We need a charger for electric city buses that stop for a few minutes at the end of the line. It's an overhead charging robot, what the trade calls an inverted pantograph: it hangs under our mast, comes down onto four contact rails on the bus roof, charges and folds away again. We expect to build 300 a year, rails included. It's a middle-priced product: operators compare prices, but an out-of-service charger costs them more than a dear one.

The mast gives you four M16 bolts, 530 mm apart along the bus and 980 mm across it. The rails run lengthwise in two rows 700 mm apart, with two 730 mm segments per row and 22 mm between them. They usually lie 2.1 m below the mounting face, 2.0 m on the tallest buses, and we promise a reach of 2.3 m. Parked, it must stay within 0.7 m below the face and 2.4 m across by 1.0 m along the bus. Keep the lot under 230 kg. Drivers stop up to 250 mm off lengthwise and 150 mm off sideways, and a kneeling bus leans up to 6° sideways and 4° lengthwise.

Charging is 1,000 V DC at 600 A, over plus, minus, earth and pilot, with 500 N of contact force in all. On the usual bus we want contact within 5 s. If the power fails, it has to lift off and fold by itself, because a bus must never be trapped under it. The station supplies 24 V DC, up to 600 W, for moving it. It lives outdoors from -30 to +50 °C, drive and electronics to IP55, and should last 400,000 charges.

# The design

**Reaching 2.3 m out of a 0.7 m fold**

The contacts must travel at least 1.6 m, and the folded machine has 0.7 m of height. A telescopic column is the obvious straight-line answer. With about 0.3 m taken by the head, each stage can be 0.4 m tall and gives perhaps 0.3 m after overlap, so I'd need six moving stages, all with sliding guides in the weather. A scissor with arms on both sides fits the plan, but it has four long arms and two knees. I choose one folding arm with a single knee: a base arm of 1,000 mm and a fork of 1,160 mm.

The base pivot lies 270 mm below the mounting face, and the contact plane 294 mm below the head pivot. At full reach the arm stands 54.1° and the fork 53.8° below level: 270 + 810 + 936 + 294 = 2,310 mm. Folded, both are nearly level and the contacts lie 0.64 m down.

A second motor at the knee would add weight on the moving arm, and one more thing that must let go when power fails. Instead a coupling rod runs from the frame to a 195 mm horn behind the knee, so one drive moves both arms. A second rod, from beside the knee to the yoke, keeps the head level. The head pivot wanders sideways from 28 to 101 mm on the way down, most of it below 2.1 m, and the yoke ends 3° off level at full reach. The contacts have to absorb both.

The coupling rod works hardest when folded, where its lever about the knee is only 83 mm. I allow 600 N at the head pivot for head, cables and half the fork: 600 × 1,158 / 83 = 8.4 kN of compression. A 28 × 3 tube over 841 mm buckles at about 55 kN. Opposite-handed rod ends let a fitter trim its length in place.

**Letting go without power**

A worm gear or a brake would hold the arm down on a dead bus. So springs must outweigh the arm everywhere, and the drive must run backwards freely. The motor pushes the head down, and the springs bring it back. Two cans hold the springs, each a nested pair behind a piston, so a broken coil leaves the other spring working. By estimate they give 1.2 times the weights' moment at rest, about as much at full reach, and more in between. Without the large can's outer spring they'd give about 0.7, and the head would drop. So the damper brakes the way down too: its 38 N s/mm make 2.4 kN at full speed, against the roughly 2.1 kN that such a head puts on the ram. The head would still come down nearly as fast as when it's driven, so the rest brackets need a spring-closed catch, drawn by a solenoid for each descent. Its hook, its solenoid and their supply have yet to be worked out. The motor's current shows the break as soon as the head leaves the catch; the controller then folds it and keeps it parked, as it no longer rises without power.

The actuator is a 20 × 5 ball screw working on a 270 mm lever under the base shaft. At the usual rail height the head moves about 6.8 mm for each millimetre of ram, so 500 N of contact force asks 3.4 kN. The springs' surplus brings that to an estimated 5.3 kN, against 7.5 kN rated. The motor turns at 3,000 rpm through 21 and 83 teeth: 3,000 / 60 × 21 / 83 × 5 = 63 mm/s. An in-line motor won't fit. Of the 561 mm between the folded pins, stroke, nut and motor take 244 + 51 + 240, which leaves 26 mm for 22 mm of thrust bearings and both eyes. So the motor lies beside the screw, behind one spur stage.

A damper of 90 N s/mm alongside takes the springs' surplus on the way up. At 32 mm/s that's 2.9 kN, so the motor bridge needn't absorb any energy.

At its 9 kN peak the drive puts at most 9 × 0.27 = 2.4 kNm into the arm. The 70 × 6 tube then sees 137 MPa before the weld's notch. A 12 mm rib rings the shaft and runs out along the tube to lead this moment round. The shaft turns in self-aligning flange units, so their plates needn't be machined after the frame is welded.

The same peak twists the rear cross member, as the actuator pushes along a line 191 mm below its middle: 9 × 0.191 = 1.72 kNm. In a 70 × 40 tube with 3 mm walls that's at most 1,720,000 / (2 × 67 × 37 × 3) = 116 MPa of shear. With about 85 MPa of bending it equals some 220 MPa, against 355 MPa at yield, and the side rails see less. So all frame tubes have 3 mm walls; 4 mm would add 5 kg and take the lot past 230 kg.

**Four bars on a leaning roof**

Four bars on a rigid head would need long springs: a 6° lean over 700 mm is already 73 mm. I let the head share the load instead. A balance beam tips ±14° on the yoke, and a guide bar below it keeps two hangers upright. On each hanger a rocker tips ±7° and carries two bars. Each bar then needs only short leaf springs, stopped after 13 mm.

The bars cross the rails at right angles, so parking error just moves the crossing point. With 550 mm of copper in each bar, the head tolerates 232 mm either way sideways. Lengthwise the rail supports limit it to 296 mm.

At that sideways limit, 500 N × 232 mm puts 116 Nm into the levelling rod, or 1.1 kN at its 110 mm lever. That rod needs a dog-leg to pass under the base shaft when folded. The bend stands 111 mm off the line of force, which together with the direct load gives about 110 MPa in the 30 × 2 tube. The short leg therefore ends in a solid welded eye with two bushes.

**1,000 V on a moving arm**

Plus and minus get two 95 mm² cables each, 3.2 A/mm² at 600 A; earth and pilot get one each. The six are tied along the base arm, hang free round the knee, and part three to each fork leg in cleats. They start at copper links in the frame, held in combs so that the lugs aren't pulled.

The bars sit on carriers of track-resistant glass-polyester. The rockers are phenolic laminate, with over 100 mm of it between leaves and hanger as a second stage. Phenolic is strong and cheap to machine, but it tracks when wet and dirty, so there I depend on that length. For 1,000 V outdoors that alone isn't enough, which is why the carriers aren't phenolic too, though it would save about 1 kg in all. Leads bond the metal head and arms to earth.

**Building three hundred**

At this volume I use laser-cut plate, sawn and bent tube, and turned and milled parts, welded in jigs. Pin holes that must line up are reamed after welding. Only the rail supports, 2,400 a year, pay for a mould; they're glass-filled nylon. Bearings, rod ends, motor, screw, damper and buffers are bought.

The springs are closed in their cans under a press. The coupling rod is hung in the frame, and the base arm lifts into slots in the bearing plates. Then come the levelling rod, the fork, the bench-built head, the actuator and the large can. Rest brackets, controller and cables follow. The actuator and the large can come out on two pins each.

**Check against the brief**

- Reach 2.3 m: met, 2.31 m at first touch. Under full contact force the leaf springs give 5 mm, so it presses fully down to 2,305 mm; on feet 10 mm shorter that would end at 2,295 mm. The arm also bends by an estimated 8 mm: 1 mm more of ram makes that good, and 6 mm are free.
- Parked size: met, 0.64 m down from the face, about 2.13 m across and 0.86 m along the bus.
- Mast and rail layout: met at the bolts, with slots at 530 × 980 mm. When folded, the small can's tail stays 9 mm below the mounting face, where feet 10 mm shorter would let it rise 1 mm above. So the mast need only be open for the station's cables.
- Parking: met. Lengthwise it takes 296 mm, or about 284 mm on a roof that leans 4°. Sideways about 185 mm remain after the head's drift and tilt, if the stop line is set to the middle of that drift.
- Lean: met. 14° less 3° of yoke tilt sideways, 7° lengthwise.
- Contact within 5 s at 2.1 m: met by calculation. The ram runs 202 mm at 63 mm/s, then lands over 15 mm at 15 mm/s: 4.2 s. The other 0.8 s must cover speeding up and drawing the catch. At 2.3 m it takes 6 s, the price of a soft landing.
- 500 N: met, 5.3 kN of 7.5 kN by estimate.
- 600 W: met. Even 5.3 kN at full speed is 334 W at the ram, which leaves 266 W for the drive's losses and the catch's solenoid, and going down asks no more: up to 2.9 kN for the springs' surplus and 2.4 kN for the two-way damper.
- Lifting without power: missed as long as a broken spring can let the parked head down onto a bus, which only the catch prevents. With sound springs it's to be tested, above all at -30 °C, since the margin at rest is only a fifth and must also close the catch. Coming up from 2.1 m takes 7 s at the least.
- 1,000 V and 600 A: to be tested, for tracking on wet laminate and heat at the crossings.
- IP55 and temperature: to be tested. Actuator and controller are sealed; the live bars are bare and rely on being out of reach.
- 400,000 charges: to be tested. The 15.2 kN screw gives (15.2 / 5.3)³ = 23.6 million turns, or 545,000 down strokes of 43 turns at full load. The 7202 thrust bearings behind it still need the same sum. Springs, welds and the leaves' twisting need a rig. Before that, the welds at the arm's root and on the rear cross member need a fatigue sum: folded, the springs put about 2 kNm into the arm, some 110 MPa, and most of it comes off at every charge. If that's too much, the arm tube needs a thicker wall.
- 230 kg: not shown, as the last 1 kg hangs on estimates and on a catch that isn't drawn. The catch has to be worked out, and the first machine weighed. The parts add up to about 204 kg, and the charging cables (6 × 3.8 m × 1.05 kg/m) add 24 kg: 228 kg, or 229 kg with the catch. Of that, 10 kg are the copper rails, which ride on the bus. The six cables stay alike unless the scales say otherwise: a 16 mm² pilot lead would save 3 kg, but it would need its own lugs and a sleeve in every clamp. The base arm, its bearings and the springs are the heavy part.
- Price: not costed. Bought and made parts need quotes at 300 a year before release.

**Not yet in the model below**

- Catch: no release without it, for safety.

design.py (build123d, millimetres) builds the pieces and their assembly, and ends with product, the parts list, where each made piece names the folder of its shop programs. Its other words: bodies: what moves as one, the first standing still; joins: how the copies of a body hold; joints: a tree, each at 0 in the pose drawn; stops: copies that meet at the end of a range; loops: pins that close a linkage; couples: gears, screws, belts and cables; springs: their two ends; cables: drawn only; order: each copy with the way it comes from, and how far; show: about six seconds of the product at work; stands: false if it is held, hung or bolted down; mounted: what a wall, door or bench holds; part_of: the larger machine; yearly: how many are made in a year; spec: the ratings, loads, sizes and flows of such a product; drives: what moves each axis; tools: tool points with their payload; unit: two parts of one bought reducer or screw. Part 1 of 4:

FILE: design.py
"""Inverted pantograph that charges an electric bus through four rails on its roof."""
from math import acos, asin, atan2, cos, degrees, hypot, pi, radians, sin, tan

from build123d import *


# ---------------------------------------------------------------- linkage; points are (y, z)
MAST_Z = 2200  # mounting face above the bus roof
BASE = (200, 1930)  # base pivot
ARM_LENGTH, ARM_ANGLE = 1000, -36
FORK_LENGTH, FORK_ANGLE = 1160, 32.5
ARM_RANGE = (-18.1, 35.6)  # from 2.31 m below the mast up to the rest buffers
HORN, HORN_ANGLE = 195, 15  # the fork's extension behind the knee
COUPLING_PIVOT = (550, 2085)
LEVEL_CRANK, LEVEL_CRANK_ANGLE = 54, 157  # on the base arm, about the knee
LEVEL_EYE = (-75, 80)  # on the yoke, from the head pivot
LEVEL_X, DOG_LEG = -55, (137, -114)
DRIVE_X, DRIVE_PIVOT, DRIVE_LEVER, DRIVE_LEVER_ANGLE = -146, (915, 1935), 270, -45
MAIN_X, MAIN_PIVOT, MAIN_LEVER, MAIN_LEVER_ANGLE, MAIN_BAR_ANGLE = 140, (965, 2005), 232, -82, 122
HELPER_X, HELPER_PIVOT, HELPER_LEVER, HELPER_LEVER_ANGLE = -125, (-65, 2048), 160, 82

# ---------------------------------------------------------------- frame
RAIL, RAIL_WALL, RAIL_R, RAIL_X, RAIL_LENGTH, RAIL_TOP = 70, 3, 6, 265, 860, 2125
MEMBER_H, MEMBER_Y = 40, (35, 825, 640)  # front, rear and half cross member
PLATE = 8  # lugs, levers and knee plates
SEAM = 0.3  # play of a tube in the plate that is welded round it
FOOT = dict(base=MAST_Z - RAIL_TOP + RAIL, flange=100, width=RAIL, t=10, r=12)
FOOT_BOLT, FOOT_SLOT = 60, (30, 18)
LIFT_D, LIFT_LENGTH, LIFT_Y = 32, 100, (165, 815)
CHEEK_FACE, CHEEK_T, AXLE_SLOT = RAIL_X - RAIL / 2, 12, 50  # plates that carry the base bearings
FLANGE_UNIT = dict(side=117, bolts=92, flange=16, height=34, hub=90, seat=72, middle=19, ring=46.1, length=42.9, overall=44.4, grub=38.4)  # UCF207
SPINE_GAP, SPINE_DEPTH, SPINE_TIES, TIE_HOLE = 42, 30, (240, 380, 600), 12
DRIVE_CABLES = {"motor": (0, -5.6, 11), "encoder": (-8.4, -3.1, 6)}  # under the edge of the left spine: x, z, diameter
TRAY_T, TRAY_Y, TRAY_Z = 5, 355, 2070
POLE_X = (60, 106, 152, 198)  # minus, earth, pilot, plus
COMB_Y, COMB_T, COMB_SPAN, COMB_BOLTS, COMB_SQUEEZE = 150, 20, (33, 225), (83, 175), 0.4  # the combs grip the cables in line with their lugs
INSULATOR_D, INSULATOR_H = 36, 40
LINK, POST_Y, LINK_BOLT = (25, 132, 6), 19, 52

# ---------------------------------------------------------------- pins and bushes
PIN, PIN_PLAY, PIN_FLOAT, PIN_HEAD, PIN_GROOVE, PIN_GROOVE_W = 12, 0.05, 0.5, 18, 9, 1.3
BUSH_OD, BUSH_FLANGE = 14, 1  # dry bushes to ISO 3547
EYE_GAP = 16.4  # between two lugs, for a rod end M12
BALL = {12: (16, 12, 32, 22.23, 54, 33), 16: (21, 15, 42, 28.58, 66, 40), 24: (31, 22, 60, 42.86, 94, 57)}  # ball and eye width, eye, ball, length, thread
SHANK = {12: 36, 16: 42, 24: 58}  # from a rod end's centre to the face that its lock nut bears on

# ---------------------------------------------------------------- base arm and fork
SHAFT_D, SHAFT_WALL, SHAFT_LENGTH, HUB_COLLAR, JOURNAL = 80, 8, 416, 5, 35
KNEE_BEARING, THRUST_BEARING = (25, 52, 15), (15, 35, 11)
ARM_D, ARM_WALL, COPE, GUSSET_T = 70, 6, 22, 6
RIB_T, RIB_R, RIB_REACH, RIB_TOE = 12, 62, 165, 4  # leads the arm's moment round the shaft
KNEE_HUB, KNEE_GAP, KNEE_BORE = 88, 136, 46
RING_R = 52
LUG_T, LEVER_HOLES, LEVER_SPARE, FITTED = 20, (0, 140, 205), 30, 13  # the levers sit on fitted bolts DIN 609 M12
FORK_TUBE, FORK_TUBE_LENGTH, FORK_TUBE_AT, FORK_CAP_T = 55, 500, (-126, -88), 4
LEG_D, LEG_WALL, LEG_R, LEG_X, HEAD_X = 50, 2.5, 150, 223, 288
LEG_STATIONS, CLEVIS_T, CLEVIS_GAP, CLEVIS_LENGTH = (-340, -985, -1100), 5, 22.4, 55
COUPLING_D, COUPLING_WALL, LEVEL_D, LEVEL_WALL, LEVEL_R, INSERT_LENGTH = 28, 3, 30, 2, 75, 60
INSERT_THREAD, HORN_NOSE, HORN_FLATS = {12: 22, 16: 30, 24: 40}, 36, (32, 16)  # a spanner on the flats sets the coupling rod's length
LEVEL_EYE_T, LEVEL_EYE_END, LEVEL_EYE_FLATS = 20, 16, 60  # the dog-leg bends the rod's short leg, which so ends in a solid eye with two bushes

# ---------------------------------------------------------------- spring cans; each holds two springs of shot-peened FDSiCr wire, one inside the other
CAN_WALL, CAN_ROD, CAN_SPIGOT, CAN_LIP, PISTON_FLANGE, PISTON_H = 3, 20, 20, 5, 12, 30
MAIN_CAN = dict(d=130, start=95, end=750, rod=612, outer=dict(d=120, wire=12, coils=27, free=1185), inner=dict(d=92, wire=10, coils=33, free=1080))
HELPER_CAN = dict(d=100, start=-382, end=110, rod=585, outer=dict(d=90, wire=9, coils=26, free=870), inner=dict(d=68, wire=7, coils=35, free=860))
COLLAR, COLLAR_T, TRUNNION_GAP = (140, 124), 20, 142.4
COLLAR_SEAT = 24  # a milled face on either side seats the trunnion screw's shoulder and the bush's flange

# ---------------------------------------------------------------- actuator, along z from its rear eye
MODULE, PINION_TEETH, WHEEL_TEETH, BACKLASH, LEAD = 1.5, 21, 83, 0.15, 5
GEAR_CENTRES = MODULE * (PINION_TEETH + WHEEL_TEETH) / 2
COVER_Z, HOUSING_H, HOUSING_FLOOR, BREATHER_AT = 23, 45, 14, (45, -10)
GASKET_W, GASKET_T, REBATE_W, REBATE_H = 2.5, 2, 2.8, 1.6  # a lid that lies on the metal squeezes its gasket by a fifth
O_RING, O_RING_CORD, O_RING_GROOVE, FACE_GROOVE_W, FACE_GROOVE_H = 59, 2, 2.65, 2.5, 1.5
BARREL_RING, BARREL_GROOVE = 58, 58.7
HOUSING_Z = COVER_Z + PLATE
FACE_Z = HOUSING_Z + HOUSING_H
HOUSING_R, HOUSING_LOBE, POCKET_R, POCKET_LOBE = 73, 44, 66.5, 29
GEAR_Z, GEAR_FACE, GEAR_HUB, GEAR_BORE, KEY = 41, 17, 10, 12, (4, 16, 1.8)
KEYWAY = KEY[0] + 0.05  # D10
THRUST_Z, THRUST_PLAY, THRUST_PCD, MOTOR_PCD, MOTOR_PILOT = FACE_Z - 3, 0.1, 50, 45, 32
BARREL_D, BARREL_WALL, BARREL_Z, BARREL_END = 70, 4, 90, 473
BARREL_MOUTH, MOUTH_DEPTH, MOUTH_CONE, SEAL_AT = 62.7, 12, 2, 16  # the O-rings pass the screw holes unsqueezed, and then run up a cone
NOSE_Z, GLAND_SPIGOT, GLAND_LIP, BARREL_SCREW, BARREL_ANGLES = 116, 25, 8, 7, (20, 110, 200, 290)
NUT_FLANGE, NUT_PCD, NUT_ANGLES = 10, 47, (0, 45, 135, 180, 225, 315)
RAM_D, RAM_WALL, RAM_LENGTH, RAM_SEAT, RAM_SOCKET, RAM_PRESS, NUT_HOUSING = 30, 4, 335, 29.8, 22, 0.05, 66
EYE_T, EYE_NECK, EYE_BODY, EYE_SOCKET, EYE_TONGUE, EYE_TOP = 15, 42, 32, 24, 17.6, 15
DAMPER_AT, DAMPER_D, DAMPER_LENGTH, DAMPER_ROD = (44, 38), 40, 310, 380
MOTOR_D, MOTOR_LENGTH, ENCODER_D, ENCODER_LENGTH = 80, 190, 58, 50

# ---------------------------------------------------------------- head, from the head pivot
YOKE, YOKE_LENGTH, YOKE_Z, YOKE_BAR, YOKE_R, CAP_T = 50, 464, -104, (20, 40), 50, 5
BEAM, BEAM_HALF, BEAM_Z, GUIDE_H, GUIDE_DROP, BEAM_TILT = 40, 355, -48, 25, 112, 14
BEAM_GAP, BEAM_END, THIN = 42.4, 15, 4
HANGER, HANGER_WALL, HANGER_TOP, HANGER_TAIL, ROLL_DROP = 50, 3.5, 20, 72, 70
ROLL, ROLL_STOP, ROCKER_GAP, ROCKER_T = 4.5, 7, 52.5, 5
ROCKER_BOLTS, TOE_BOLT = ((40, -17), (60, -60), (99, -81), (160, -81), (201, -94)), (246, -136)
LEAF_T, LEAF_W, LEAF_Z, LEAF_SPACING, LEAF_X, LEAF_PITCH = 1.2, 50, -111, 30, 230, 26
LEAF_TRAVEL, FINGER_PLAY = 13, 2  # a finger of the rocker block stops the leaves both ways
CLAMP_L, CLAMP_T = 30, 6
LEAF_FIT, LEAF_CLEAR, LEAF_SINK, LEAF_THREAD = 9, 9.5, 6, 24  # fitted bolts DIN 609 M8 keep the leaves square when a rail meets the bar off its middle
CARRIER, CARRIER_X, CARRIER_SPAN = (20, 54), 385, (-125, 315)
BAR, BAR_Z, BAR_SPAN, BAR_BOLT_Z = (12, 40), -176, (-235, 315), -152
BAR_SCREWS, HORN_SCREWS, LUG_BOLTS, NUT_ROOM = (-100, 160, 290), (-222, -200), (95, 55), 20
HORN_SPAN, STRIKE_Y, STRIKE_PITCH, STRIKE_T, STRIKE_W = (-400, -185), 270, 60, 3, 47
CORD_D, CORD_Y, CORD_TAIL, CORD_BOW, CORD_SLOPE = 10, 250, 15, 10, 58  # the cords are held behind the bars' inner ends, and have room to bow when the head is level
CORD_CLIP = dict(d=9, band=12, t=0.8, liner=1.5, bend=1.5, hole=5.3, screw=13, end=19, run=5, arc=283, wide=14.4, legs=1.8)  # a P-clip that squeezes the cord

# ---------------------------------------------------------------- rest brackets, controller, cables
BRACKET = dict(base=80, flange=80, width=140, t=5, r=5)
BRACKET_SPACER = 20
REST_ROOT, REST_BOLT, REST_TUBE, REST_X, REST_R, REST_SLOPE, REST_DROP = (100, 1960), 48, 30, 405, 90, 56, 360
REST_BAR_Z, REST_BAR_H, REST_BAR_END, BUFFER_Y = 1662, 15, 160, (-50, 136)
BUFFER_H, BUFFER_GAP, BUFFER_STUD = 20, 10, 23  # each buffer is set on its stud, and locked by a nut
STRUT_Y, STRUT_SLOPE = 130, 108
SENSOR_PLATE = dict(base=195, flange=85, lip=67, width=70, t=5, r=5)
SENSOR_X, SENSOR_TOP, SENSOR_BOLT, SENSOR_DROP, SENSOR_OUT, STOP_REACH = -205, 45, 25, 42, 19, 22  # the sensor looks at the yoke from the front, 7 mm off
BOX, BOX_AT, BOX_WALL, BOX_FLOOR, BOX_SCREW, LID_T = (96, 140, 56), (170, 1978), 5, 10, (39, 61), 6
GLAND_Z = 37
GLANDS = {"motor": (20, 180, 22), "encoder": (12, 180, -24), "supply": (20, 270, 14), "switch": (12, 270, -16), "control": (20, 0, -24)}  # thread, wall, place
BOARD, BOARD_R, BOARD_HOLE, STANDOFF = (82, 104, 1.6), 5, (36, 47), 6
TERMINALS = {"supply": (14, -40), "motor": (0, 40.5), "encoder": (-36.5, -23.5), "switch": (-16, -46.5), "control": (36.5, -14)}
CABLE_D = 19
ARM_CABLES = ((45, 50), (61.5, 63), (45, 76), (61.5, 89), (45, 102), (45, 128))  # radius, and angle from the arm's underside
TIE_AT, CLEAT_AT, ROOT_CLEAT, END_CLEAT = (180, 400, 570, 700, 850), (220, 380, 540), 95, 75
CLEAT_HOLES, CLAMP_HOLES = ((39, 10.5), (39, -10.5), (57.5, 0)), ((15, 30), (36, 30))
# where the bonding leads are screwed on, to bare metal
SPINE_EARTH, RIB_EARTH, CLEVIS_EARTH, YOKE_ARM_EARTH = (150, 2098), (64, 150), 36, -42
YOKE_EARTH, HANGER_EARTH, BEAM_EARTH, PIVOT_EARTH = 85, 36, 150, 70
RIVET_HOLE, RIVET_HEAD, SPRING_WASHER = 11, 1.5, 2

# ---------------------------------------------------------------- roof rails
ROOF_Y, ROOF_RAIL, ROOF_LENGTH, ROOF_GAP, ROOF_Z, ROOF_SCREW = (-480, 220), (15, 25), 730, 22, 63, 16
ROOF_STUDS, ROOF_PAD = {"left": (268, 418), "right": (365,)}, (50, 4)
SUPPORT_H, SUPPORT_WALL, SUPPORT_FLANGE, SUPPORT_FOOT, SUPPORT_BOLT = 92, 4, 4.5, (52, 134), 53
SUPPORT_DECK, SUPPORT_POCKET, SUPPORT_STEP, SUPPORT_OUTLET = 15, 20, (31, 36, 50), 32

PITCH = {3: 0.5, 4: 0.7, 5: 0.8, 6: 1, 8: 1.25, 10: 1.5, 12: 1.75, 16: 2, 24: 2}  # M24 is fine
SPANNER = {6: 10, 8: 13, 10: 16, 12: 18, 16: 24, 24: 36}
LOW = (Align.CENTER, Align.CENTER, Align.MIN)
SIDE = Plane.YZ.location  # a sketch in the arm's plane
FRONT = Plane.XZ.location
BACK = Plane((0, 0, 0), x_dir=(-1, 0, 0), z_dir=(0, 1, 0)).location
FLIP, ABOUT = Rot(180, 0, 0), Rot(0, 0, 180)


# ================================================================ geometry of the linkage
def polar(r, angle, centre=(0, 0)):
    return centre[0] + r * cos(radians(angle)), centre[1] + r * sin(radians(angle))


def span(a, b):
    return hypot(b[0] - a[0], b[1] - a[1])


def slope(a, b):
    return degrees(atan2(b[1] - a[1], b[0] - a[0]))


def grid(x, y):
    return [(i * x, j * y) for i in (-1, 1) for j in (-1, 1)]


def circle_of(pcd, centre=(0, 0), angles=(45, 135, 225, 315)):
    return [polar(pcd / 2, a, centre) for a in angles]


def drive_eye(turn=0):
    return polar(DRIVE_LEVER, ARM_ANGLE + DRIVE_LEVER_ANGLE + turn, BASE)


def main_eye(turn=0):
    return polar(MAIN_LEVER, ARM_ANGLE + MAIN_LEVER_ANGLE + turn, BASE)


def helper_eye(turn=0):
    return polar(HELPER_LEVER, ARM_ANGLE + HELPER_LEVER_ANGLE + turn, BASE)


KNEE = polar(ARM_LENGTH, ARM_ANGLE, BASE)
HEAD = polar(-FORK_LENGTH, FORK_ANGLE, KNEE)
HORN_EYE = polar(HORN, FORK_ANGLE + HORN_ANGLE, KNEE)
CRANK_EYE = polar(LEVEL_CRANK, ARM_ANGLE + LEVEL_CRANK_ANGLE, KNEE)
YOKE_EYE = (HEAD[0] + LEVEL_EYE[0], HEAD[1] + LEVEL_EYE[1])
COUPLING_LENGTH, LEVEL_LENGTH = span(COUPLING_PIVOT, HORN_EYE), span(YOKE_EYE, CRANK_EYE)
DRIVE_LENGTH, MAIN_LENGTH, HELPER_LENGTH = span(DRIVE_PIVOT, drive_eye()), span(main_eye(), MAIN_PIVOT), span(helper_eye(), HELPER_PIVOT)
LEG_OFFSET = hypot(HEAD_X - LEG_X, FORK_TUBE_AT[1])
LEG_ROOT = FORK_TUBE_AT[0] - FORK_TUBE / 2
LEG_PATH = [(0, 0), (LEG_ROOT - LEG_STATIONS[0], 0), (LEG_ROOT - LEG_STATIONS[1], LEG_OFFSET), (LEG_ROOT - LEG_STATIONS[2], LEG_OFFSET)]
LEVEL_SLOPES = slope((0, 0), DOG_LEG), slope((LEVEL_LENGTH, 0), DOG_LEG)
LEVEL_PATH = [polar(SHANK[12] + INSERT_LENGTH, LEVEL_SLOPES[0]), DOG_LEG, polar(SHANK[12] + INSERT_LENGTH, LEVEL_SLOPES[1], (LEVEL_LENGTH, 0))]
YOKE_PATH = [(YOKE_LENGTH / 2 - 40, YOKE_Z), (HEAD_X, YOKE_Z), (HEAD_X, 20)]
REST_PATH = [(CHEEK_FACE + BRACKET_SPACER + BRACKET["t"], 0), (REST_X, 0), (REST_X, REST_DROP)]
COVER_SCREWS = [*circle_of(148, angles=(50, 130)), (-55, -55), (55, -55), *circle_of(73, (0, -GEAR_CENTRES), (225, 315))]
STOP_PIN = polar(hypot(55, (BEAM + PIN) / 2), BEAM_TILT + slope((0, 0), (-55, -(BEAM + PIN) / 2)), (0, BEAM_Z))
STOP_NOSE = HANGER / 2 * cos(radians(ROLL_STOP)) + HANGER_TAIL * sin(radians(ROLL_STOP))
CARRIER_TOP = LEAF_Z - LEAF_T
BAR_X = CARRIER_X + (CARRIER[0] + BAR[0]) / 2
BAR_FACE = BAR_X + BAR[0] / 2
ROCKER_FACE = ROCKER_GAP / 2 + ROCKER_T
COMB_H, COMB_PITCH = INSULATOR_H - CABLE_D / 2, LINK[2] + CABLE_D


def meet(a, slope_a, b, slope_b):
    """Where two lines cross, each through a point at a slope."""
    return polar(span(a, b) * sin(radians(slope_b - slope(a, b))) / sin(radians(slope_b - slope_a)), slope_a, a)


REST_BACK = polar(REST_TUBE / 2, REST_SLOPE - 90, REST_ROOT)  # on the rear face of the rest arm
REST_BAR_START = meet(REST_BACK, REST_SLOPE, (0, REST_BAR_Z + REST_BAR_H / 2), 0)
STRUT_FOOT = (STRUT_Y, REST_BAR_Z + REST_BAR_H)
STRUT_HEAD = meet(REST_BACK, REST_SLOPE, STRUT_FOOT, STRUT_SLOPE)

# sawn lengths: section, length, and the mitres at start and end
SAWN = {
    "side rail": (dict(type="box", w=RAIL, h=RAIL, wall=RAIL_WALL, r=RAIL_R), RAIL_LENGTH),
    "cross member": (dict(type="box", w=RAIL, h=MEMBER_H, wall=RAIL_WALL, r=RAIL_R), 2 * RAIL_X - RAIL),
    "half member": (dict(type="box", w=RAIL, h=MEMBER_H, wall=RAIL_WALL, r=RAIL_R), RAIL_X - RAIL / 2 - SPINE_GAP / 2 - PLATE),
    "lifting pin": (dict(type="round", d=LIFT_D), LIFT_LENGTH),
    "shaft tube": (dict(type="tube", d=SHAFT_D, wall=SHAFT_WALL), SHAFT_LENGTH),
    "arm tube": (dict(type="tube", d=ARM_D, wall=ARM_WALL), ARM_LENGTH - 2 * COPE),
    "fork tube": (dict(type="box", w=FORK_TUBE, h=FORK_TUBE, wall=3, r=4), FORK_TUBE_LENGTH),
    "coupling tube": (dict(type="tube", d=COUPLING_D, wall=COUPLING_WALL), COUPLING_LENGTH - SHANK[16] - SHANK[24] - 2 * INSERT_LENGTH),
    "main can": (dict(type="tube", d=MAIN_CAN["d"], wall=CAN_WALL), MAIN_CAN["end"] - MAIN_CAN["start"]),
    "helper can": (dict(type="tube", d=HELPER_CAN["d"], wall=CAN_WALL), HELPER_CAN["end"] - HELPER_CAN["start"]),
    "main rod": (dict(type="round", d=CAN_ROD), MAIN_CAN["rod"]),
    "helper rod": (dict(type="round", d=CAN_ROD), HELPER_CAN["rod"]),
    "barrel": (dict(type="tube", d=BARREL_D, wall=BARREL_WALL), BARREL_END - BARREL_Z),
    "push tube": (dict(type="tube", d=RAM_D, wall=RAM_WALL), RAM_LENGTH),
    "yoke beam": (dict(type="box", w=YOKE, h=YOKE, wall=3, r=4), YOKE_LENGTH),
    "balance beam": (dict(type="box", w=BEAM, h=BEAM, wall=THIN, r=1), 2 * (BEAM_HALF + BEAM_END)),
    "guide bar": (dict(type="box", w=BEAM, h=GUIDE_H, wall=3, r=1), 2 * (BEAM_HALF + BEAM_END)),
    "hanger": (dict(type="box", w=HANGER, h=HANGER, wall=HANGER_WALL, r=1), HANGER_TOP + ROLL_DROP + HANGER_TAIL),
    "leaf spacer": (dict(type="rect", w=CLAMP_L, h=LEAF_SPACING), LEAF_W),
    "bar carrier": (dict(type="rect", w=CARRIER[0], h=CARRIER[1]), CARRIER_SPAN[1] - CARRIER_SPAN[0]),
    "contact bar": (dict(type="rect", w=BAR[0], h=BAR[1]), BAR_SPAN[1] - BAR_SPAN[0]),
    "rest bar": (dict(type="rect", w=REST_BAR_H, h=REST_TUBE), REST_BAR_END - REST_BAR_START[0], 90 - REST_SLOPE, 0),
    "rest strut": (dict(type="box", w=25, h=25, wall=2, r=3), span(STRUT_FOOT, STRUT_HEAD), 90 - STRUT_SLOPE, REST_SLOPE + 90 - STRUT_SLOPE),
    "earth post": (dict(type="round", d=LINK[0]), INSULATOR_H),
    "terminal link": (dict(type="rect", w=LINK[0], h=LINK[2]), LINK[1]),
    "terminal pad": (dict(type="rect", w=ROOF_RAIL[0], h=ROOF_PAD[1]), ROOF_PAD[0]),
    "roof rail": (dict(type="rect", w=ROOF_RAIL[0], h=ROOF_RAIL[1]), ROOF_LENGTH),
}
# bent lengths: section, corners of the centre line, and the radius
BENT = {
    "fork leg": (dict(type="tube", d=LEG_D, wall=LEG_WALL), LEG_PATH, LEG_R),
    "levelling tube": (dict(type="tube", d=LEVEL_D, wall=LEVEL_WALL), LEVEL_PATH, LEVEL_R),
    "yoke arm": (dict(type="rect", w=YOKE_BAR[0], h=YOKE_BAR[1]), YOKE_PATH, YOKE_R),
    "rest arm": (dict(type="box", w=REST_TUBE, h=REST_TUBE, wall=2, r=3), REST_PATH, REST_R),
}


# ================================================================ sketches and features
def belt(*circles):
    """The outline that runs anticlockwise round circles (x, y, r); r is negative in a hollow corner."""
    normals = [atan2(b[1] - a[1], b[0] - a[0]) - acos((a[2] - b[2]) / span(a, b)) for a, b in zip(circles, circles[1:] + circles[:1])]
    on = lambda c, n: (c[0] + c[2] * cos(n), c[1] + c[2] * sin(n))
    with BuildSketch() as outline:
        with BuildLine():
            for k, c in enumerate(circles):
                n0, n1 = normals[k - 1], normals[k]
                if c[2]:
                    turn = (n1 - n0) % (2 * pi) if c[2] > 0 else -((n0 - n1) % (2 * pi))
                    ThreePointArc(on(c, n0), on(c, n0 + turn / 2), on(c, n1))
                Line(on(c, n1), on(circles[(k + 1) % len(circles)], n1))
        make_face()
    return outline.sketch


def rounded(*corners):
    """An anticlockwise polygon of corners (x, y, r)."""
    circles = []
    for a, c, b in zip(corners[-1:] + corners[:-1], corners, corners[1:] + corners[:1]):
        turn = (slope(c, b) - slope(a, c) + 180) % 360 - 180
        r = c[2] if turn > 0 else -c[2]
        circles.append((*polar(r / cos(radians(turn / 2)), slope(a, c) + 90 + turn / 2, c), r))
    return belt(*circles)


def oblong(w, h, r=0, centre=(0, 0)):
    return rounded(*[(centre[0] + i * w / 2, centre[1] + j * h / 2, r) for i, j in ((-1, -1), (1, -1), (1, 1), (-1, 1))])


def disc(d, centre=(0, 0)):
    with BuildSketch() as outline:
        with Locations(centre):
            Circle(d / 2)
    return outline.sketch


def widened(outline, more):
    with BuildSketch() as wider:
        add(outline)
        offset(amount=more)
    return wider.sketch


def both_sides(*corners):
    """Corners from the bottom up on the right, and their images on the left."""
    return (*corners, *[(-x, y, r) for x, y, r in reversed(corners)])


def plate(outline, t, holes=(), windows=()):
    """A flat piece on z = 0, with round holes (x, y, d) and windows."""
    with BuildPart() as piece:
        extrude(outline, amount=t, dir=(0, 0, 1))
        for window in windows:
            extrude(window, amount=t, dir=(0, 0, 1), mode=Mode.SUBTRACT)
        for x, y, d in holes:
            with Locations((x, y, 0)):
                Cylinder(d / 2, t, align=LOW, mode=Mode.SUBTRACT)
    return piece.part


def holes(places, d):
    return [(x, y, d) for x, y in places]


def turned(profile):
    """A profile of corners (diameter, z), turned about z."""
    with BuildPart() as piece:
        with BuildSketch(Plane.XZ):
            with BuildLine():
                Polyline(*[(d / 2, z) for d, z in profile], close=True)
            make_face()
        revolve(axis=Axis.Z)
    return piece.part


def blind_thread(d, depth, face=0, way=-1):
    """The profile of a blind tapped hole from its mouth: thread, three pitches of core hole, and the drill's point."""
    core, drilled = round(d - PITCH[d] + 0.01, 1), depth + 3 * PITCH[d]
    return [(d, face), (d, face + way * depth), (core, face + way * depth), (core, face + way * drilled), (0, face + way * (drilled + 0.3 * core))]


def tapped(d, depth):
    return turned([(0, 0), *blind_thread(d, depth)])


def rod(d, length):
    return turned([(0, -length / 2), (d, -length / 2), (d, length / 2), (0, length / 2)])


def facing(origin, normal):
    return Plane(origin, z_dir=normal).location


def radial(d, z, angles=(45, 135, 225, 315)):
    """Places round a diameter, facing outward."""
    return [facing((*polar(d / 2, a), z), (*polar(1, a), 0)) for a in angles]


def drilled(blank, *features):
    """A blank less features (tool, places)."""
    with BuildPart() as piece:
        add(blank)
        for tool, places in features:
            with Locations(*places):
                add(tool, mode=Mode.SUBTRACT)
    return piece.part


def across_x(*places):
    return [facing((0, y, z), (1, 0, 0)) for y, z in places]


def across_y(*places):
    return [facing((x, 0, z), (0, 1, 0)) for x, z in places]


def stock_section(type, d=0, w=0, h=0, wall=0, r=0):
    with BuildSketch() as section:
        add(disc(d) if d else oblong(w, h, r))
        if wall:
            add(disc(d - 2 * wall) if d else oblong(w - 2 * wall, h - 2 * wall, max(r - wall, 0)), mode=Mode.SUBTRACT)
    return section.sketch


def sawn(name):
    """A length of stock along z from 0."""
    section, length, *mitres = SAWN[name]
    spare = 50 if mitres else 0
    with BuildPart() as piece:
        with BuildSketch(Plane.XY.offset(-spare)):
            add(stock_section(**section))
        extrude(amount=length + 2 * spare)
        for z, mitre, keep in zip((0, length), mitres, (Keep.TOP, Keep.BOTTOM)):
            split(bisect_by=Plane((0, 0, z), z_dir=(-sin(radians(mitre)), 0, cos(radians(mitre)))), keep=keep)
    return piece.part


def vented(name, at=0.5):
    """A sawn tube with a vent and drain hole in its underside."""
    section, length = SAWN[name][:2]
    return drilled(sawn(name), (rod(5, 4 * section["wall"]), [facing((0, -section.get("h", section.get("d")) / 2, at * length), (0, 1, 0))]))


def bent(name):
    """A length of stock, bent in the xy plane."""
    section, corners, radius = BENT[name]
    heading = slope(*corners[:2])
    with BuildPart() as piece:
        with BuildLine() as path:
            FilletPolyline(*corners, radius=radius)
        with BuildSketch(Plane((*corners[0], 0), x_dir=(*polar(1, heading + 90), 0), z_dir=(*polar(1, heading), 0))):
            add(stock_section(**section))
        sweep(path=path.line)
    return piece.part


def angle_bracket(base, flange, width, t, r, lip=0, base_windows=(), flange_windows=(), lip_windows=()):
    """Sheet that lies on z = 0 from x = 0, with a flange that rises at x = base, and from its top a lip that runs on; the flange's windows are drawn in (y, z)."""
    top = [(base, flange - t, r), (base + lip, flange - t, 0), (base + lip, flange, 0), (base - t, flange, r + t)] if lip else [(base, flange, 0), (base - t, flange, 0)]
    with BuildPart() as piece:
        with BuildSketch(Plane.XZ):
            add(rounded((0, 0, 0), (base, 0, r + t), *top, (base - t, t, r), (0, t, 0)))
        extrude(amount=width / 2, both=True)
        ends = piece.edges().filter_by(Axis.Z).group_by(Axis.X)
        fillet(ends[0] + (ends[-1] if lip else piece.edges().filter_by(Axis.X).group_by(Axis.Z)[-1]), PLATE)
        for window in (*base_windows, *lip_windows):
            extrude(window, amount=flange, dir=(0, 0, 1), mode=Mode.SUBTRACT)
        for window in flange_windows:
            extrude(Plane.YZ.offset(base - t) * window, amount=t, dir=(1, 0, 0), mode=Mode.SUBTRACT)
    return piece.part


def teeth(count):
    """Involute teeth, 20 degrees, with one tooth centred on +x."""
    pitch = MODULE * count / 2
    base, tip, root = pitch * cos(radians(20)), pitch + MODULE, pitch - 1.25 * MODULE
    involute = lambda r: degrees(tan(acos(base / r)) - acos(base / r))
    half = lambda r: 90 / count - degrees(BACKLASH / 2 / pitch) + involute(pitch) - involute(max(r, base))
    radii = [root + (tip - root) * k / 5 for k in range(6)]
    with BuildSketch() as outline:
        with BuildLine():
            for k in range(count):
                middle, following = 360 * k / count, 360 * (k + 1) / count
                Spline(*[polar(r, middle - half(r)) for r in radii])
                ThreePointArc(polar(tip, middle - half(tip)), polar(tip, middle), polar(tip, middle + half(tip)))
                Spline(*[polar(r, middle + half(r)) for r in reversed(radii)])
                ThreePointArc(polar(root, middle + half(root)), polar(root, (middle + following) / 2), polar(root, following - half(root)))
        make_face()
    return outline.sketch


# ================================================================ turned profiles (diameter, z)
def sleeve(bore, d, length, c=0.5):
    return [(bore, 0), (d - 2 * c, 0), (d, c), (d, length - c), (d - 2 * c, length), (bore, length)]


def clip_end(z):
    """The end of a pin: from z the groove for an E-clip DIN 6799 9, then a lead-in."""
    d = PIN - PIN_PLAY
    return [(d, z), (PIN_GROOVE, z), (PIN_GROOVE, z + PIN_GROOVE_W), (d, z + PIN_GROOVE_W), (d, z + 2.8), (d - 1.4, z + 3.5), (0, z + 3.5)]


def pin_profile(grip):
    return [(0, -3), (PIN_HEAD - 1, -3), (PIN_HEAD, -2.5), (PIN_HEAD, 0), (PIN - PIN_PLAY, 0), *clip_end(grip + PIN_FLOAT)]


def tube_spigot(d, wall, z):
    """The end of a plug that is welded into a rod's tube, from its shoulder at z."""
    spigot, end = d - 2 * wall - 0.2, z + 20
    return [(d, z), (spigot, z), (spigot, end - 1), (spigot - 2, end), (0, end)]


def insert_profile(thread, d, wall, nose):
    """A tapped plug that is welded into a rod's tube; z = 0 is the face for the lock nut."""
    return [(nose - 1, 0), (nose, 0.5), (nose, INSERT_LENGTH - 14), (d, INSERT_LENGTH - 4), *tube_spigot(d, wall, INSERT_LENGTH), *reversed(blind_thread(thread, INSERT_THREAD[thread], 0, 1))]


def can_cap(can, bore):
    """A cap of a spring can, its spigot on z = 0 and its lip above."""
    spigot, top = can["d"] - 2 * CAN_WALL - 0.6, CAN_SPIGOT + CAN_LIP
    return [(spigot - 2, 0), (spigot, 1), (spigot, CAN_SPIGOT), (can["d"], CAN_SPIGOT), (can["d"], top - 2), (can["d"] - 4, top), *bore]


def piston_profile(can):
    d, spigot = can["d"] - 2 * CAN_WALL - 0.8, can["inner"]["d"] - 2 * can["inner"]["wire"] - 2
    return [(20, 0), (d - 3, 0), (d, 1.5), (d, PISTON_FLANGE - 1), (d - 2, PISTON_FLANGE), (spigot, PISTON_FLANGE), (spigot, PISTON_H - 3), (spigot - 6, PISTON_H), (13, PISTON_H), (13, 13), (20, 13)]


def o_ring_groove(d, z):
    return [(d, z), (BARREL_GROOVE, z), (BARREL_GROOVE, z + O_RING_GROOVE), (d, z + O_RING_GROOVE)]


GRIP = {"short": EYE_GAP + 2 * PLATE, "lever": LUG_T + 2 * PLATE, "beam": BEAM_GAP + 2 * THIN, "rocker": 2 * ROCKER_FACE}
KNEE_SEAT = KNEE_BEARING[1] - 0.02  # N7
HUB_SPIGOT, HUB_NECK = SHAFT_D - 2 * SHAFT_WALL - SEAM, CHEEK_FACE - SHAFT_LENGTH / 2
HUB_END = HUB_NECK + 46
STUD_COLLAR = -LEVEL_X - KNEE_HUB / 2 - BALL[12][0] / 2
KNEE_PIN = KNEE_GAP / 2 + PLATE - 0.5
BARREL_SPIGOT, BARREL_STEP, STEP_LENGTH = BARREL_D - 2 * BARREL_WALL - 0.1, BARREL_MOUTH - 0.1, MOUTH_DEPTH - 0.5
GUIDE_BORE = [(24, CAN_SPIGOT + CAN_LIP), (23, CAN_SPIGOT + CAN_LIP - 0.5), (23, 0)]
TURNED = {
    **{f"{name} pin": pin_profile(grip) for name, grip in GRIP.items()},
    "shaft hub": [(0, -25), (HUB_SPIGOT - 2, -25), (HUB_SPIGOT, -24), (HUB_SPIGOT, 0), (SHAFT_D - 4, 0), (SHAFT_D - 4, HUB_COLLAR), (AXLE_SLOT - 5, HUB_COLLAR), (AXLE_SLOT - 5, HUB_NECK - 10),
                  (JOURNAL - 0.02, HUB_NECK - 2), (JOURNAL - 0.02, HUB_END - 1), (JOURNAL - 2, HUB_END), (0, HUB_END)],  # h7
    "knee hub": [(KNEE_BEARING[1] + 2, 0), (SHAFT_D - 1, 0), (SHAFT_D, 0.5), (SHAFT_D, KNEE_HUB - 0.5), (SHAFT_D - 1, KNEE_HUB), (KNEE_BEARING[1] + 2, KNEE_HUB), (KNEE_SEAT, KNEE_HUB - 1),
                 (KNEE_SEAT, KNEE_HUB - KNEE_BEARING[2]), (KNEE_BORE, KNEE_HUB - KNEE_BEARING[2]), (KNEE_BORE, KNEE_BEARING[2]), (KNEE_SEAT, KNEE_BEARING[2]), (KNEE_SEAT, 1)],
    "knee pin": [(0, -KNEE_PIN - 28), (13, -KNEE_PIN - 28), (16, -KNEE_PIN - 26.5), (16, -KNEE_PIN - 3.15), (13, -KNEE_PIN - 3.15), (13, -KNEE_PIN), (23, -KNEE_PIN), (24.97, -KNEE_PIN + 1),
                 (24.97, KNEE_PIN - 1), (23, KNEE_PIN), (13, KNEE_PIN), (13, KNEE_PIN + 3.15), (16, KNEE_PIN + 3.15), (16, KNEE_PIN + 26.5), (13, KNEE_PIN + 28), (0, KNEE_PIN + 28)],
    "knee sleeve": sleeve(25.5, 32, KNEE_HUB - 2 * KNEE_BEARING[2]),
    "knee spacer": sleeve(25.5, 32, (KNEE_GAP - KNEE_HUB) / 2),
    "horn spacer": [(25.5, 0), (37, 0), (38, 0.5), (38, 35), (31, (KNEE_GAP - BALL[24][0]) / 2), (25.5, (KNEE_GAP - BALL[24][0]) / 2)],
    "spine spacer": [(16.5, 0), (29, 0), (30, 0.5), (30, 5), (21, (SPINE_GAP - BALL[16][0]) / 2), (16.5, (SPINE_GAP - BALL[16][0]) / 2)],
    "levelling stud": [(0, -PLATE), (PIN - 1, -PLATE), (PIN - PIN_PLAY, 1 - PLATE), (PIN - PIN_PLAY, 0), (15, 0), (15, STUD_COLLAR), (PIN - PIN_PLAY, STUD_COLLAR), *clip_end(STUD_COLLAR + BALL[12][0] + 0.2)],
    "coupling insert": insert_profile(16, COUPLING_D, COUPLING_WALL, 25),
    "horn insert": insert_profile(24, COUPLING_D, COUPLING_WALL, HORN_NOSE),
    "levelling insert": insert_profile(12, LEVEL_D, LEVEL_WALL, 20),
    "levelling eye": [(0, -LEVEL_EYE_END), (LEVEL_D - 6, -LEVEL_EYE_END), (LEVEL_D, 3 - LEVEL_EYE_END), *tube_spigot(LEVEL_D, LEVEL_WALL, SHANK[12] + INSERT_LENGTH)],
    "main end cap": can_cap(MAIN_CAN, [(13, CAN_SPIGOT + CAN_LIP), (13, 13), (20, 13), (20, 0)]),
    "main guide cap": can_cap(MAIN_CAN, GUIDE_BORE),
    "helper end cap": can_cap(HELPER_CAN, [(6, CAN_SPIGOT + CAN_LIP), (6, 0)]),  # the hole vents the can
    "helper guide cap": can_cap(HELPER_CAN, GUIDE_BORE),
    "main piston": piston_profile(MAIN_CAN),
    "helper piston": piston_profile(HELPER_CAN),
    "can hub": [(12, 0), (24, 0), (35, 12), (35, MAIN_CAN["start"] - CAN_LIP - SHANK[12]), (12, MAIN_CAN["start"] - CAN_LIP - SHANK[12])],
    "thrust housing": [(THRUST_BEARING[1] + 1, FACE_Z), (BARREL_D - 1, FACE_Z), (BARREL_D, FACE_Z + 0.5), (BARREL_D, BARREL_Z), (BARREL_STEP, BARREL_Z), (BARREL_STEP, BARREL_Z + STEP_LENGTH - 1.5),
                       (BARREL_SPIGOT, BARREL_Z + STEP_LENGTH), *o_ring_groove(BARREL_SPIGOT, BARREL_Z + SEAL_AT), (BARREL_SPIGOT, BARREL_Z + 21), (BARREL_SPIGOT - 2, BARREL_Z + 22), (35, BARREL_Z + 22), (35, NOSE_Z),
                       (29, NOSE_Z), (29, THRUST_Z + 2 * THRUST_BEARING[2]),
                       (THRUST_BEARING[1], THRUST_Z + 2 * THRUST_BEARING[2]), (THRUST_BEARING[1], FACE_Z + 0.5)],
    "barrel mouth": [(0, 0), (BARREL_MOUTH, 0), (BARREL_MOUTH, MOUTH_DEPTH), (BARREL_D - 2 * BARREL_WALL, MOUTH_DEPTH + MOUTH_CONE), (0, MOUTH_DEPTH + MOUTH_CONE)],
    "barrel cap": [(35, 0), (BARREL_SPIGOT - 2, 0), (BARREL_SPIGOT, 1), *o_ring_groove(BARREL_SPIGOT, GLAND_SPIGOT - SEAL_AT - O_RING_GROOVE), (BARREL_SPIGOT, GLAND_SPIGOT - STEP_LENGTH),
                   (BARREL_STEP, GLAND_SPIGOT - STEP_LENGTH + 1.5), (BARREL_STEP, GLAND_SPIGOT), (BARREL_D, GLAND_SPIGOT), (BARREL_D, GLAND_SPIGOT + GLAND_LIP - 2),
                   (BARREL_D - 4, GLAND_SPIGOT + GLAND_LIP), (41, GLAND_SPIGOT + GLAND_LIP), (40, GLAND_SPIGOT + GLAND_LIP - 0.5), (40, GLAND_SPIGOT + 1), (34, GLAND_SPIGOT + 1), (34, 0.5)],
    "nut housing": [(37.1, 0), (59, 0), (60, 0.5), (60, NUT_HOUSING - 20), (54.9, NUT_HOUSING - 20),
                    (54.9, NUT_HOUSING - 12.5), (53.9, NUT_HOUSING - 12.5), (53.9, NUT_HOUSING - 9.85), (54.9, NUT_HOUSING - 9.85), (54.9, NUT_HOUSING - 2), (53, NUT_HOUSING),
                    (RAM_D + 1, NUT_HOUSING), (RAM_SEAT - RAM_PRESS, NUT_HOUSING - 1), (RAM_SEAT - RAM_PRESS, NUT_HOUSING - RAM_SOCKET), (22, NUT_HOUSING - RAM_SOCKET), (22, 41.5), (36.1, 41.5), (36.1, 0.5)],
    "guide ring": [(56, 0), (60.7, 0), (61.7, 0.5), (61.7, 18.5), (60.7, 19), (55, 19), (55, 10), (54.1, 10), (54.1, 9.2), (55, 7.8), (55, 0.5)],  # its bead snaps into the nut housing
    "pinion": [(GEAR_BORE, 0), (MODULE * (PINION_TEETH + 2), 0), (MODULE * (PINION_TEETH + 2), GEAR_FACE), (GEAR_BORE, GEAR_FACE)],
    "gear wheel": [(GEAR_BORE, 0), (MODULE * (WHEEL_TEETH + 2), 0), (MODULE * (WHEEL_TEETH + 2), GEAR_FACE - 2), (24, GEAR_FACE - 2), (24, GEAR_FACE + GEAR_HUB), (GEAR_BORE, GEAR_FACE + GEAR_HUB)],
    "toe stop": sleeve(8.5, 14, ROCKER_GAP),
}


def lathe_piece(name):
    return turned(TURNED[name])


# ================================================================ frame
def make_side_rail():
    return vented("side rail")


def make_cross_member():
    return vented("cross member")


def make_half_member():
    return vented("half member")


def make_lifting_pin():
    return sawn("lifting pin")


def foot_windows():
    half = (FOOT_SLOT[0] - FOOT_SLOT[1]) / 2
    return dict(flange_windows=[belt((-half, FOOT_BOLT, FOOT_SLOT[1] / 2), (half, FOOT_BOLT, FOOT_SLOT[1] / 2))])  # for an M16 bolt


def make_foot():
    return angle_bracket(**FOOT, **foot_windows())


def make_bearing_plate():
    """The shaft's journal comes up through its slot."""
    top, pitch = TRAY_Z - BASE[1], FLANGE_UNIT["bolts"] / 2
    rest = [(REST_ROOT[0] - BASE[0], REST_ROOT[1] - BASE[1] + s * REST_BOLT) for s in (-1, 1)]
    slot = belt((0, -top, AXLE_SLOT / 2), (0, 0, AXLE_SLOT / 2))
    return plate(rounded((-130, top, 0), (-130, -64, 10), (70, -64, 20), (150, top, 0)), CHEEK_T, holes(grid(pitch, pitch), 12) + holes(rest, 10), [slot])


def make_spine():
    front, rear = MEMBER_Y[0] + RAIL / 2 - COUPLING_PIVOT[0], MEMBER_Y[1] - RAIL / 2 - COUPLING_PIVOT[0]
    top = RAIL_TOP - COUPLING_PIVOT[1]
    outline = rounded((front, top, 0), (front, top - MEMBER_H, 0), (front + 130, -SPINE_DEPTH, 40), (100, -SPINE_DEPTH, 40), (rear, top - MEMBER_H, 0), (rear, top, 0))
    earth = (SPINE_EARTH[0] - COUPLING_PIVOT[0], SPINE_EARTH[1] - COUPLING_PIVOT[1], 8)
    return plate(outline, PLATE, [(0, 0, 16.5), earth, *[(y - COUPLING_PIVOT[0], TIE_HOLE - SPINE_DEPTH, 6) for y in SPINE_TIES]])


def from_member(point, member):
    return point[0] - MEMBER_Y[member], point[1] - RAIL_TOP + MEMBER_H / 2


def rear_lug(eye, hollow, back):
    return plate(belt((-40, 25, 10), (-40, -25, 10), hollow, (*eye, 17), back), PLATE, [(*eye, PIN)], [oblong(RAIL + SEAM, MEMBER_H + SEAM, RAIL_R)])


def make_actuator_lug():
    return rear_lug(from_member(DRIVE_PIVOT, 1), (8, -55, -20), (50, 20, 15))


def make_spring_lug():
    return rear_lug(from_member(MAIN_PIVOT, 1), (75, -55, -20), (85, 10, 25))


def make_front_lug():
    eye = from_member(HELPER_PIVOT, 0)
    return plate(belt((-RAIL / 2, 16, 0), (-56, 4, 12), (*eye, 17), (-58, -48, -22), (-RAIL / 2, -16, 0)), PLATE, [(*eye, PIN)])


def make_terminal_tray():
    width = SAWN["half member"][1]
    outline = oblong(width, 2 * COMB_Y + COMB_T, 0, (RAIL_X - RAIL / 2 - width / 2, 0))
    return plate(outline, TRAY_T, [(x, s * y, 9) for xs, y in ((POLE_X, POST_Y), (COMB_BOLTS, COMB_Y)) for x in xs for s in (-1, 1)])


def comb_outline(height, levels):
    with BuildSketch() as outline:
        add(oblong(COMB_SPAN[1] - COMB_SPAN[0], height, 0, (sum(COMB_SPAN) / 2, height / 2)))
        with Locations(*[(x, y) for x in POLE_X for y in levels]):
            Circle((CABLE_D - COMB_SQUEEZE) / 2, mode=Mode.SUBTRACT)
    return outline.sketch


def comb(height, levels):
    return drilled(plate(comb_outline(height, levels), COMB_T), (rod(9, 3 * height), across_y(*[(x, COMB_T / 2) for x in COMB_BOLTS])))


def make_cable_comb():
    return comb(COMB_H, [COMB_H])


def make_comb_spacer():
    return comb(COMB_PITCH, [0, COMB_PITCH])


def make_box_plate():
    top, bottom = RAIL_TOP - RAIL_R - BOX_AT[1], -BOX[1] / 2
    return plate(oblong(BOX[0], top - bottom, PLATE, (0, (top + bottom) / 2)), TRAY_T, holes(grid(*BOX_SCREW), 5.5))


def make_earth_post():
    return drilled(sawn("earth post"), (tapped(8, 13.5), [FLIP, Pos(0, 0, INSULATOR_H)]))


def make_terminal_link():
    return drilled(sawn("terminal link"), (rod(9, 20), across_y(*[(0, LINK[1] / 2 + s * y) for y in (POST_Y, LINK_BOLT) for s in (-1, 1)])))  # for M8 lugs


# ================================================================ base arm
def make_shaft_tube():
    return vented("shaft tube", 0.94)


def make_shaft_hub():
    return lathe_piece("shaft hub")


def make_arm_tube():
    length = SAWN["arm tube"][1]
    return drilled(vented("arm tube", 0.9), (rod(SHAFT_D + SEAM, 2 * ARM_D), across_x(*[(0, (length + s * ARM_LENGTH) / 2) for s in (-1, 1)])))  # coped to the shaft and the knee hub


def make_root_rib():
    """Rings the shaft, and runs out in two fins along the arm tube."""
    ring, slot, earth = (0, 0, RIB_R), ARM_D + SEAM, polar(*RIB_EARTH)
    toes = [(RIB_REACH, s * (slot / 2 + RIB_TOE), 0) for s in (-1, 1)]
    return plate(belt(*toes, ring, (*earth, 13), ring), RIB_T, [(0, 0, SHAFT_D + SEAM), (*earth, 8)], [oblong(2 * RIB_REACH, slot, 0, (RIB_REACH, 0))])


def make_gusset():
    x, y = ARM_D / 2, SHAFT_D / 2
    return plate(rounded((x, y, 0), (x + 26, y, 0), (x + 26, y + 6, 0), (x + 4, y + 100, 0), (x, y + 100, 0)), GUSSET_T)


def make_knee_hub():
    return lathe_piece("knee hub")


def make_knee_lug():
    eye = polar(LEVEL_CRANK, LEVEL_CRANK_ANGLE)
    return plate(belt((0, 0, RING_R), (*eye, 16)), PLATE, [(0, 0, SHAFT_D + SEAM), (*eye, PIN)])


def lever_bolts(eye, angle):
    return [polar(d, angle, eye) for d in LEVER_HOLES[1:]]


DRIVE_TIP, MAIN_TIP, HELPER_TIP = polar(DRIVE_LEVER, DRIVE_LEVER_ANGLE), polar(MAIN_LEVER, MAIN_LEVER_ANGLE), polar(HELPER_LEVER, HELPER_LEVER_ANGLE)
DRIVE_BOLTS, MAIN_BOLTS = lever_bolts(DRIVE_TIP, DRIVE_LEVER_ANGLE + 180), lever_bolts(MAIN_TIP, MAIN_BAR_ANGLE)
MAIN_LUG_ANGLE = sum(slope((0, 0), bolt) for bolt in MAIN_BOLTS) / 2


def saddle_lug(angle, corners, bolts):
    """It sits on half of the shaft's round."""
    horns = [(*polar(RING_R - 8, angle + s * 72), 10) for s in (-1, 1)]
    return plate(belt(horns[0], *[(*corner, 20) for corner in corners], horns[1]), LUG_T, [(0, 0, SHAFT_D + SEAM), *holes(bolts, FITTED)])


def make_drive_lug():
    return saddle_lug(DRIVE_LEVER_ANGLE, DRIVE_BOLTS[:1], DRIVE_BOLTS)


def make_main_lug():
    return saddle_lug(MAIN_LUG_ANGLE, MAIN_BOLTS[::-1], MAIN_BOLTS)


def make_trunnion_lever():
    outline = belt((*polar(46, HELPER_LEVER_ANGLE - 62), 9), (*HELPER_TIP, 20), (*polar(46, HELPER_LEVER_ANGLE + 62), 9))
    return plate(outline, PLATE, [(0, 0, SHAFT_D + SEAM), (*HELPER_TIP, BUSH_OD)])


def make_lever():
    tip, middle, end = LEVER_HOLES
    return plate(belt((tip, 0, 19), (middle, -6, 21), (end, 0, 22), (middle, 6, 21)), PLATE, [(tip, 0, PIN), (LEVER_SPARE, 0, PIN), (middle, 0, FITTED), (end, 0, FITTED)])


def make_levelling_stud():
    return lathe_piece("levelling stud")

# ================================================================ fork and rods
def make_fork_tube():
    return vented("fork tube")


def make_fork_cap():
    """Welded all round, it keeps the tube square under the leg's moment."""
    return plate(oblong(FORK_TUBE, FORK_TUBE, 4), FORK_CAP_T)


def make_knee_plate():
    eye = polar(HORN, HORN_ANGLE)
    return plate(belt((*FORK_TUBE_AT, 48), (*eye, 26), (0, 0, 36)), PLATE, holes([(0, 0), eye], KNEE_BEARING[0]), [oblong(FORK_TUBE + SEAM, FORK_TUBE + SEAM, 4, FORK_TUBE_AT)])


def make_fork_leg():
    return bent("fork leg")


def make_leg_cap():
    return plate(disc(LEG_D), CLEVIS_T, [(0, 0, 6)])  # the hole drains the leg


def make_clevis_plate():
    return plate(belt((0, 0, 20), (CLEVIS_LENGTH, -18, 0), (CLEVIS_LENGTH, 18, 0)), CLEVIS_T, [(0, 0, PIN), (CLEVIS_EARTH, 0, 8)])


def make_knee_pin():
    return lathe_piece("knee pin")


def make_knee_sleeve():
    return lathe_piece("knee sleeve")


def make_knee_spacer():
    return lathe_piece("knee spacer")


def make_horn_spacer():
    return lathe_piece("horn spacer")


def make_spine_spacer():
    return lathe_piece("spine spacer")


def make_coupling_tube():
    return vented("coupling tube", 0.1)


def make_coupling_insert():
    return lathe_piece("coupling insert")  # its thread is left-handed


def make_horn_insert():
    across, length = HORN_FLATS
    with BuildPart() as insert:
        add(lathe_piece("horn insert"))
        with Locations(*[(0, s * across, 0) for s in (-1, 1)]):
            Box(HORN_NOSE, across, length, align=LOW, mode=Mode.SUBTRACT)
    return insert.part


def make_levelling_tube():
    return bent("levelling tube")


def make_levelling_insert():
    return lathe_piece("levelling insert")


def make_levelling_eye():
    """Its bore lies along x, and its spigot points to +z."""
    with BuildPart() as eye:
        add(lathe_piece("levelling eye"))
        with Locations(*[(s * LEVEL_EYE_T, 0, -LEVEL_EYE_END) for s in (-1, 1)]):
            Box(LEVEL_EYE_T, LEVEL_D, LEVEL_EYE_END + LEVEL_EYE_FLATS, align=LOW, mode=Mode.SUBTRACT)
        Cylinder(BUSH_OD / 2, LEVEL_D, rotation=(0, 90, 0), mode=Mode.SUBTRACT)
    return eye.part


def make_short_pin():
    return lathe_piece("short pin")


def make_lever_pin():
    return lathe_piece("lever pin")


def make_beam_pin():
    return lathe_piece("beam pin")


def make_rocker_pin():
    return lathe_piece("rocker pin")


# ================================================================ spring cans
CAN_SCREW = 12  # from a tube's end to the screws of its cap
DRAIN_D = 5  # in a tube's underside, next to the cap that is lowest at rest
DRAIN_AT = CAN_SPIGOT + DRAIN_D / 2


def can_tube(name, can, drain_z, drain_angle):
    return drilled(sawn(name), (rod(8.5, 4 * CAN_WALL), [p for z in (SAWN[name][1] - CAN_SCREW, CAN_SCREW) for p in radial(can["d"], z)]),
                   (rod(DRAIN_D, 4 * CAN_WALL), radial(can["d"], drain_z, [drain_angle])))


def screwed_cap(name, can):
    return drilled(lathe_piece(name), (tapped(8, 16), radial(can["d"] - 2 * CAN_WALL, CAN_SPIGOT - CAN_SCREW)))


def can_rod(name):
    return drilled(sawn(name), (tapped(12, 24), [FLIP, Pos(0, 0, SAWN[name][1])]))


def spring_seat(can, length):
    """Where the piston carries the spring, when the can's eyes are so far apart."""
    return length - SHANK[12] - can["rod"] - PISTON_H + PISTON_FLANGE


def fitted_length(can, length):
    return can["end"] - CAN_SPIGOT - spring_seat(can, length)


def coil(can, length, which):
    return make_ring(can[which]["d"] - 2 * can[which]["wire"], can[which]["d"], fitted_length(can, length))


def make_main_can():
    return can_tube("main can", MAIN_CAN, DRAIN_AT, 90)


def make_helper_can():
    return can_tube("helper can", HELPER_CAN, SAWN["helper can"][1] - DRAIN_AT, 270)


def make_main_end_cap():
    return screwed_cap("main end cap", MAIN_CAN)


def make_main_guide_cap():
    return screwed_cap("main guide cap", MAIN_CAN)


def make_helper_end_cap():
    """It stops the piston 2 mm behind its place at rest, so that the can keeps its springs when it is unpinned."""
    return screwed_cap("helper end cap", HELPER_CAN)


def make_helper_guide_cap():
    return screwed_cap("helper guide cap", HELPER_CAN)


def make_main_piston():
    return lathe_piece("main piston")


def make_helper_piston():
    return lathe_piece("helper piston")


def make_main_rod():
    return can_rod("main rod")


def make_helper_rod():
    return can_rod("helper rod")


def make_main_outer_spring():
    return coil(MAIN_CAN, MAIN_LENGTH, "outer")


def make_main_inner_spring():
    return coil(MAIN_CAN, MAIN_LENGTH, "inner")


def make_helper_outer_spring():
    return coil(HELPER_CAN, HELPER_LENGTH, "outer")


def make_helper_inner_spring():
    return coil(HELPER_CAN, HELPER_LENGTH, "inner")


def make_can_hub():
    return lathe_piece("can hub")


def collar_blank():
    outline = rounded(*both_sides((28, -COLLAR[1] / 2, 30), (COLLAR[0] / 2, -24, 20), (COLLAR[0] / 2, 24, 20), (28, COLLAR[1] / 2, 30)))
    return plate(outline, COLLAR_T, [(0, 0, HELPER_CAN["d"] + SEAM)])


def make_trunnion_collar():
    return drilled(collar_blank(), (rod(10, COLLAR[0] + 2), across_x((0, COLLAR_T / 2))))


# ================================================================ actuator
MOTOR_AT = (0, -GEAR_CENTRES)


def housing_outline():
    a, b, c, d = [(*screw, 9) for screw in COVER_SCREWS[:4]]
    wall = (0, 0, HOUSING_R)
    return belt(wall, a, wall, b, wall, c, (*MOTOR_AT, HOUSING_LOBE), d)


def pocket_outline():
    return belt((0, 0, POCKET_R), (*MOTOR_AT, POCKET_LOBE))


def gasket(pocket):
    return plate(widened(pocket, GASKET_W), GASKET_T, windows=[pocket])


def make_gear_cover():
    return plate(housing_outline(), PLATE, [*holes(COVER_SCREWS, 6.6), (*BREATHER_AT, 8)])


def make_gear_gasket():
    return gasket(pocket_outline())


def make_actuator_eye():
    return plate(belt((0, 0, 16), (COVER_Z, -22, 0), (COVER_Z, 22, 0)), EYE_T, [(0, 0, BUSH_OD)])
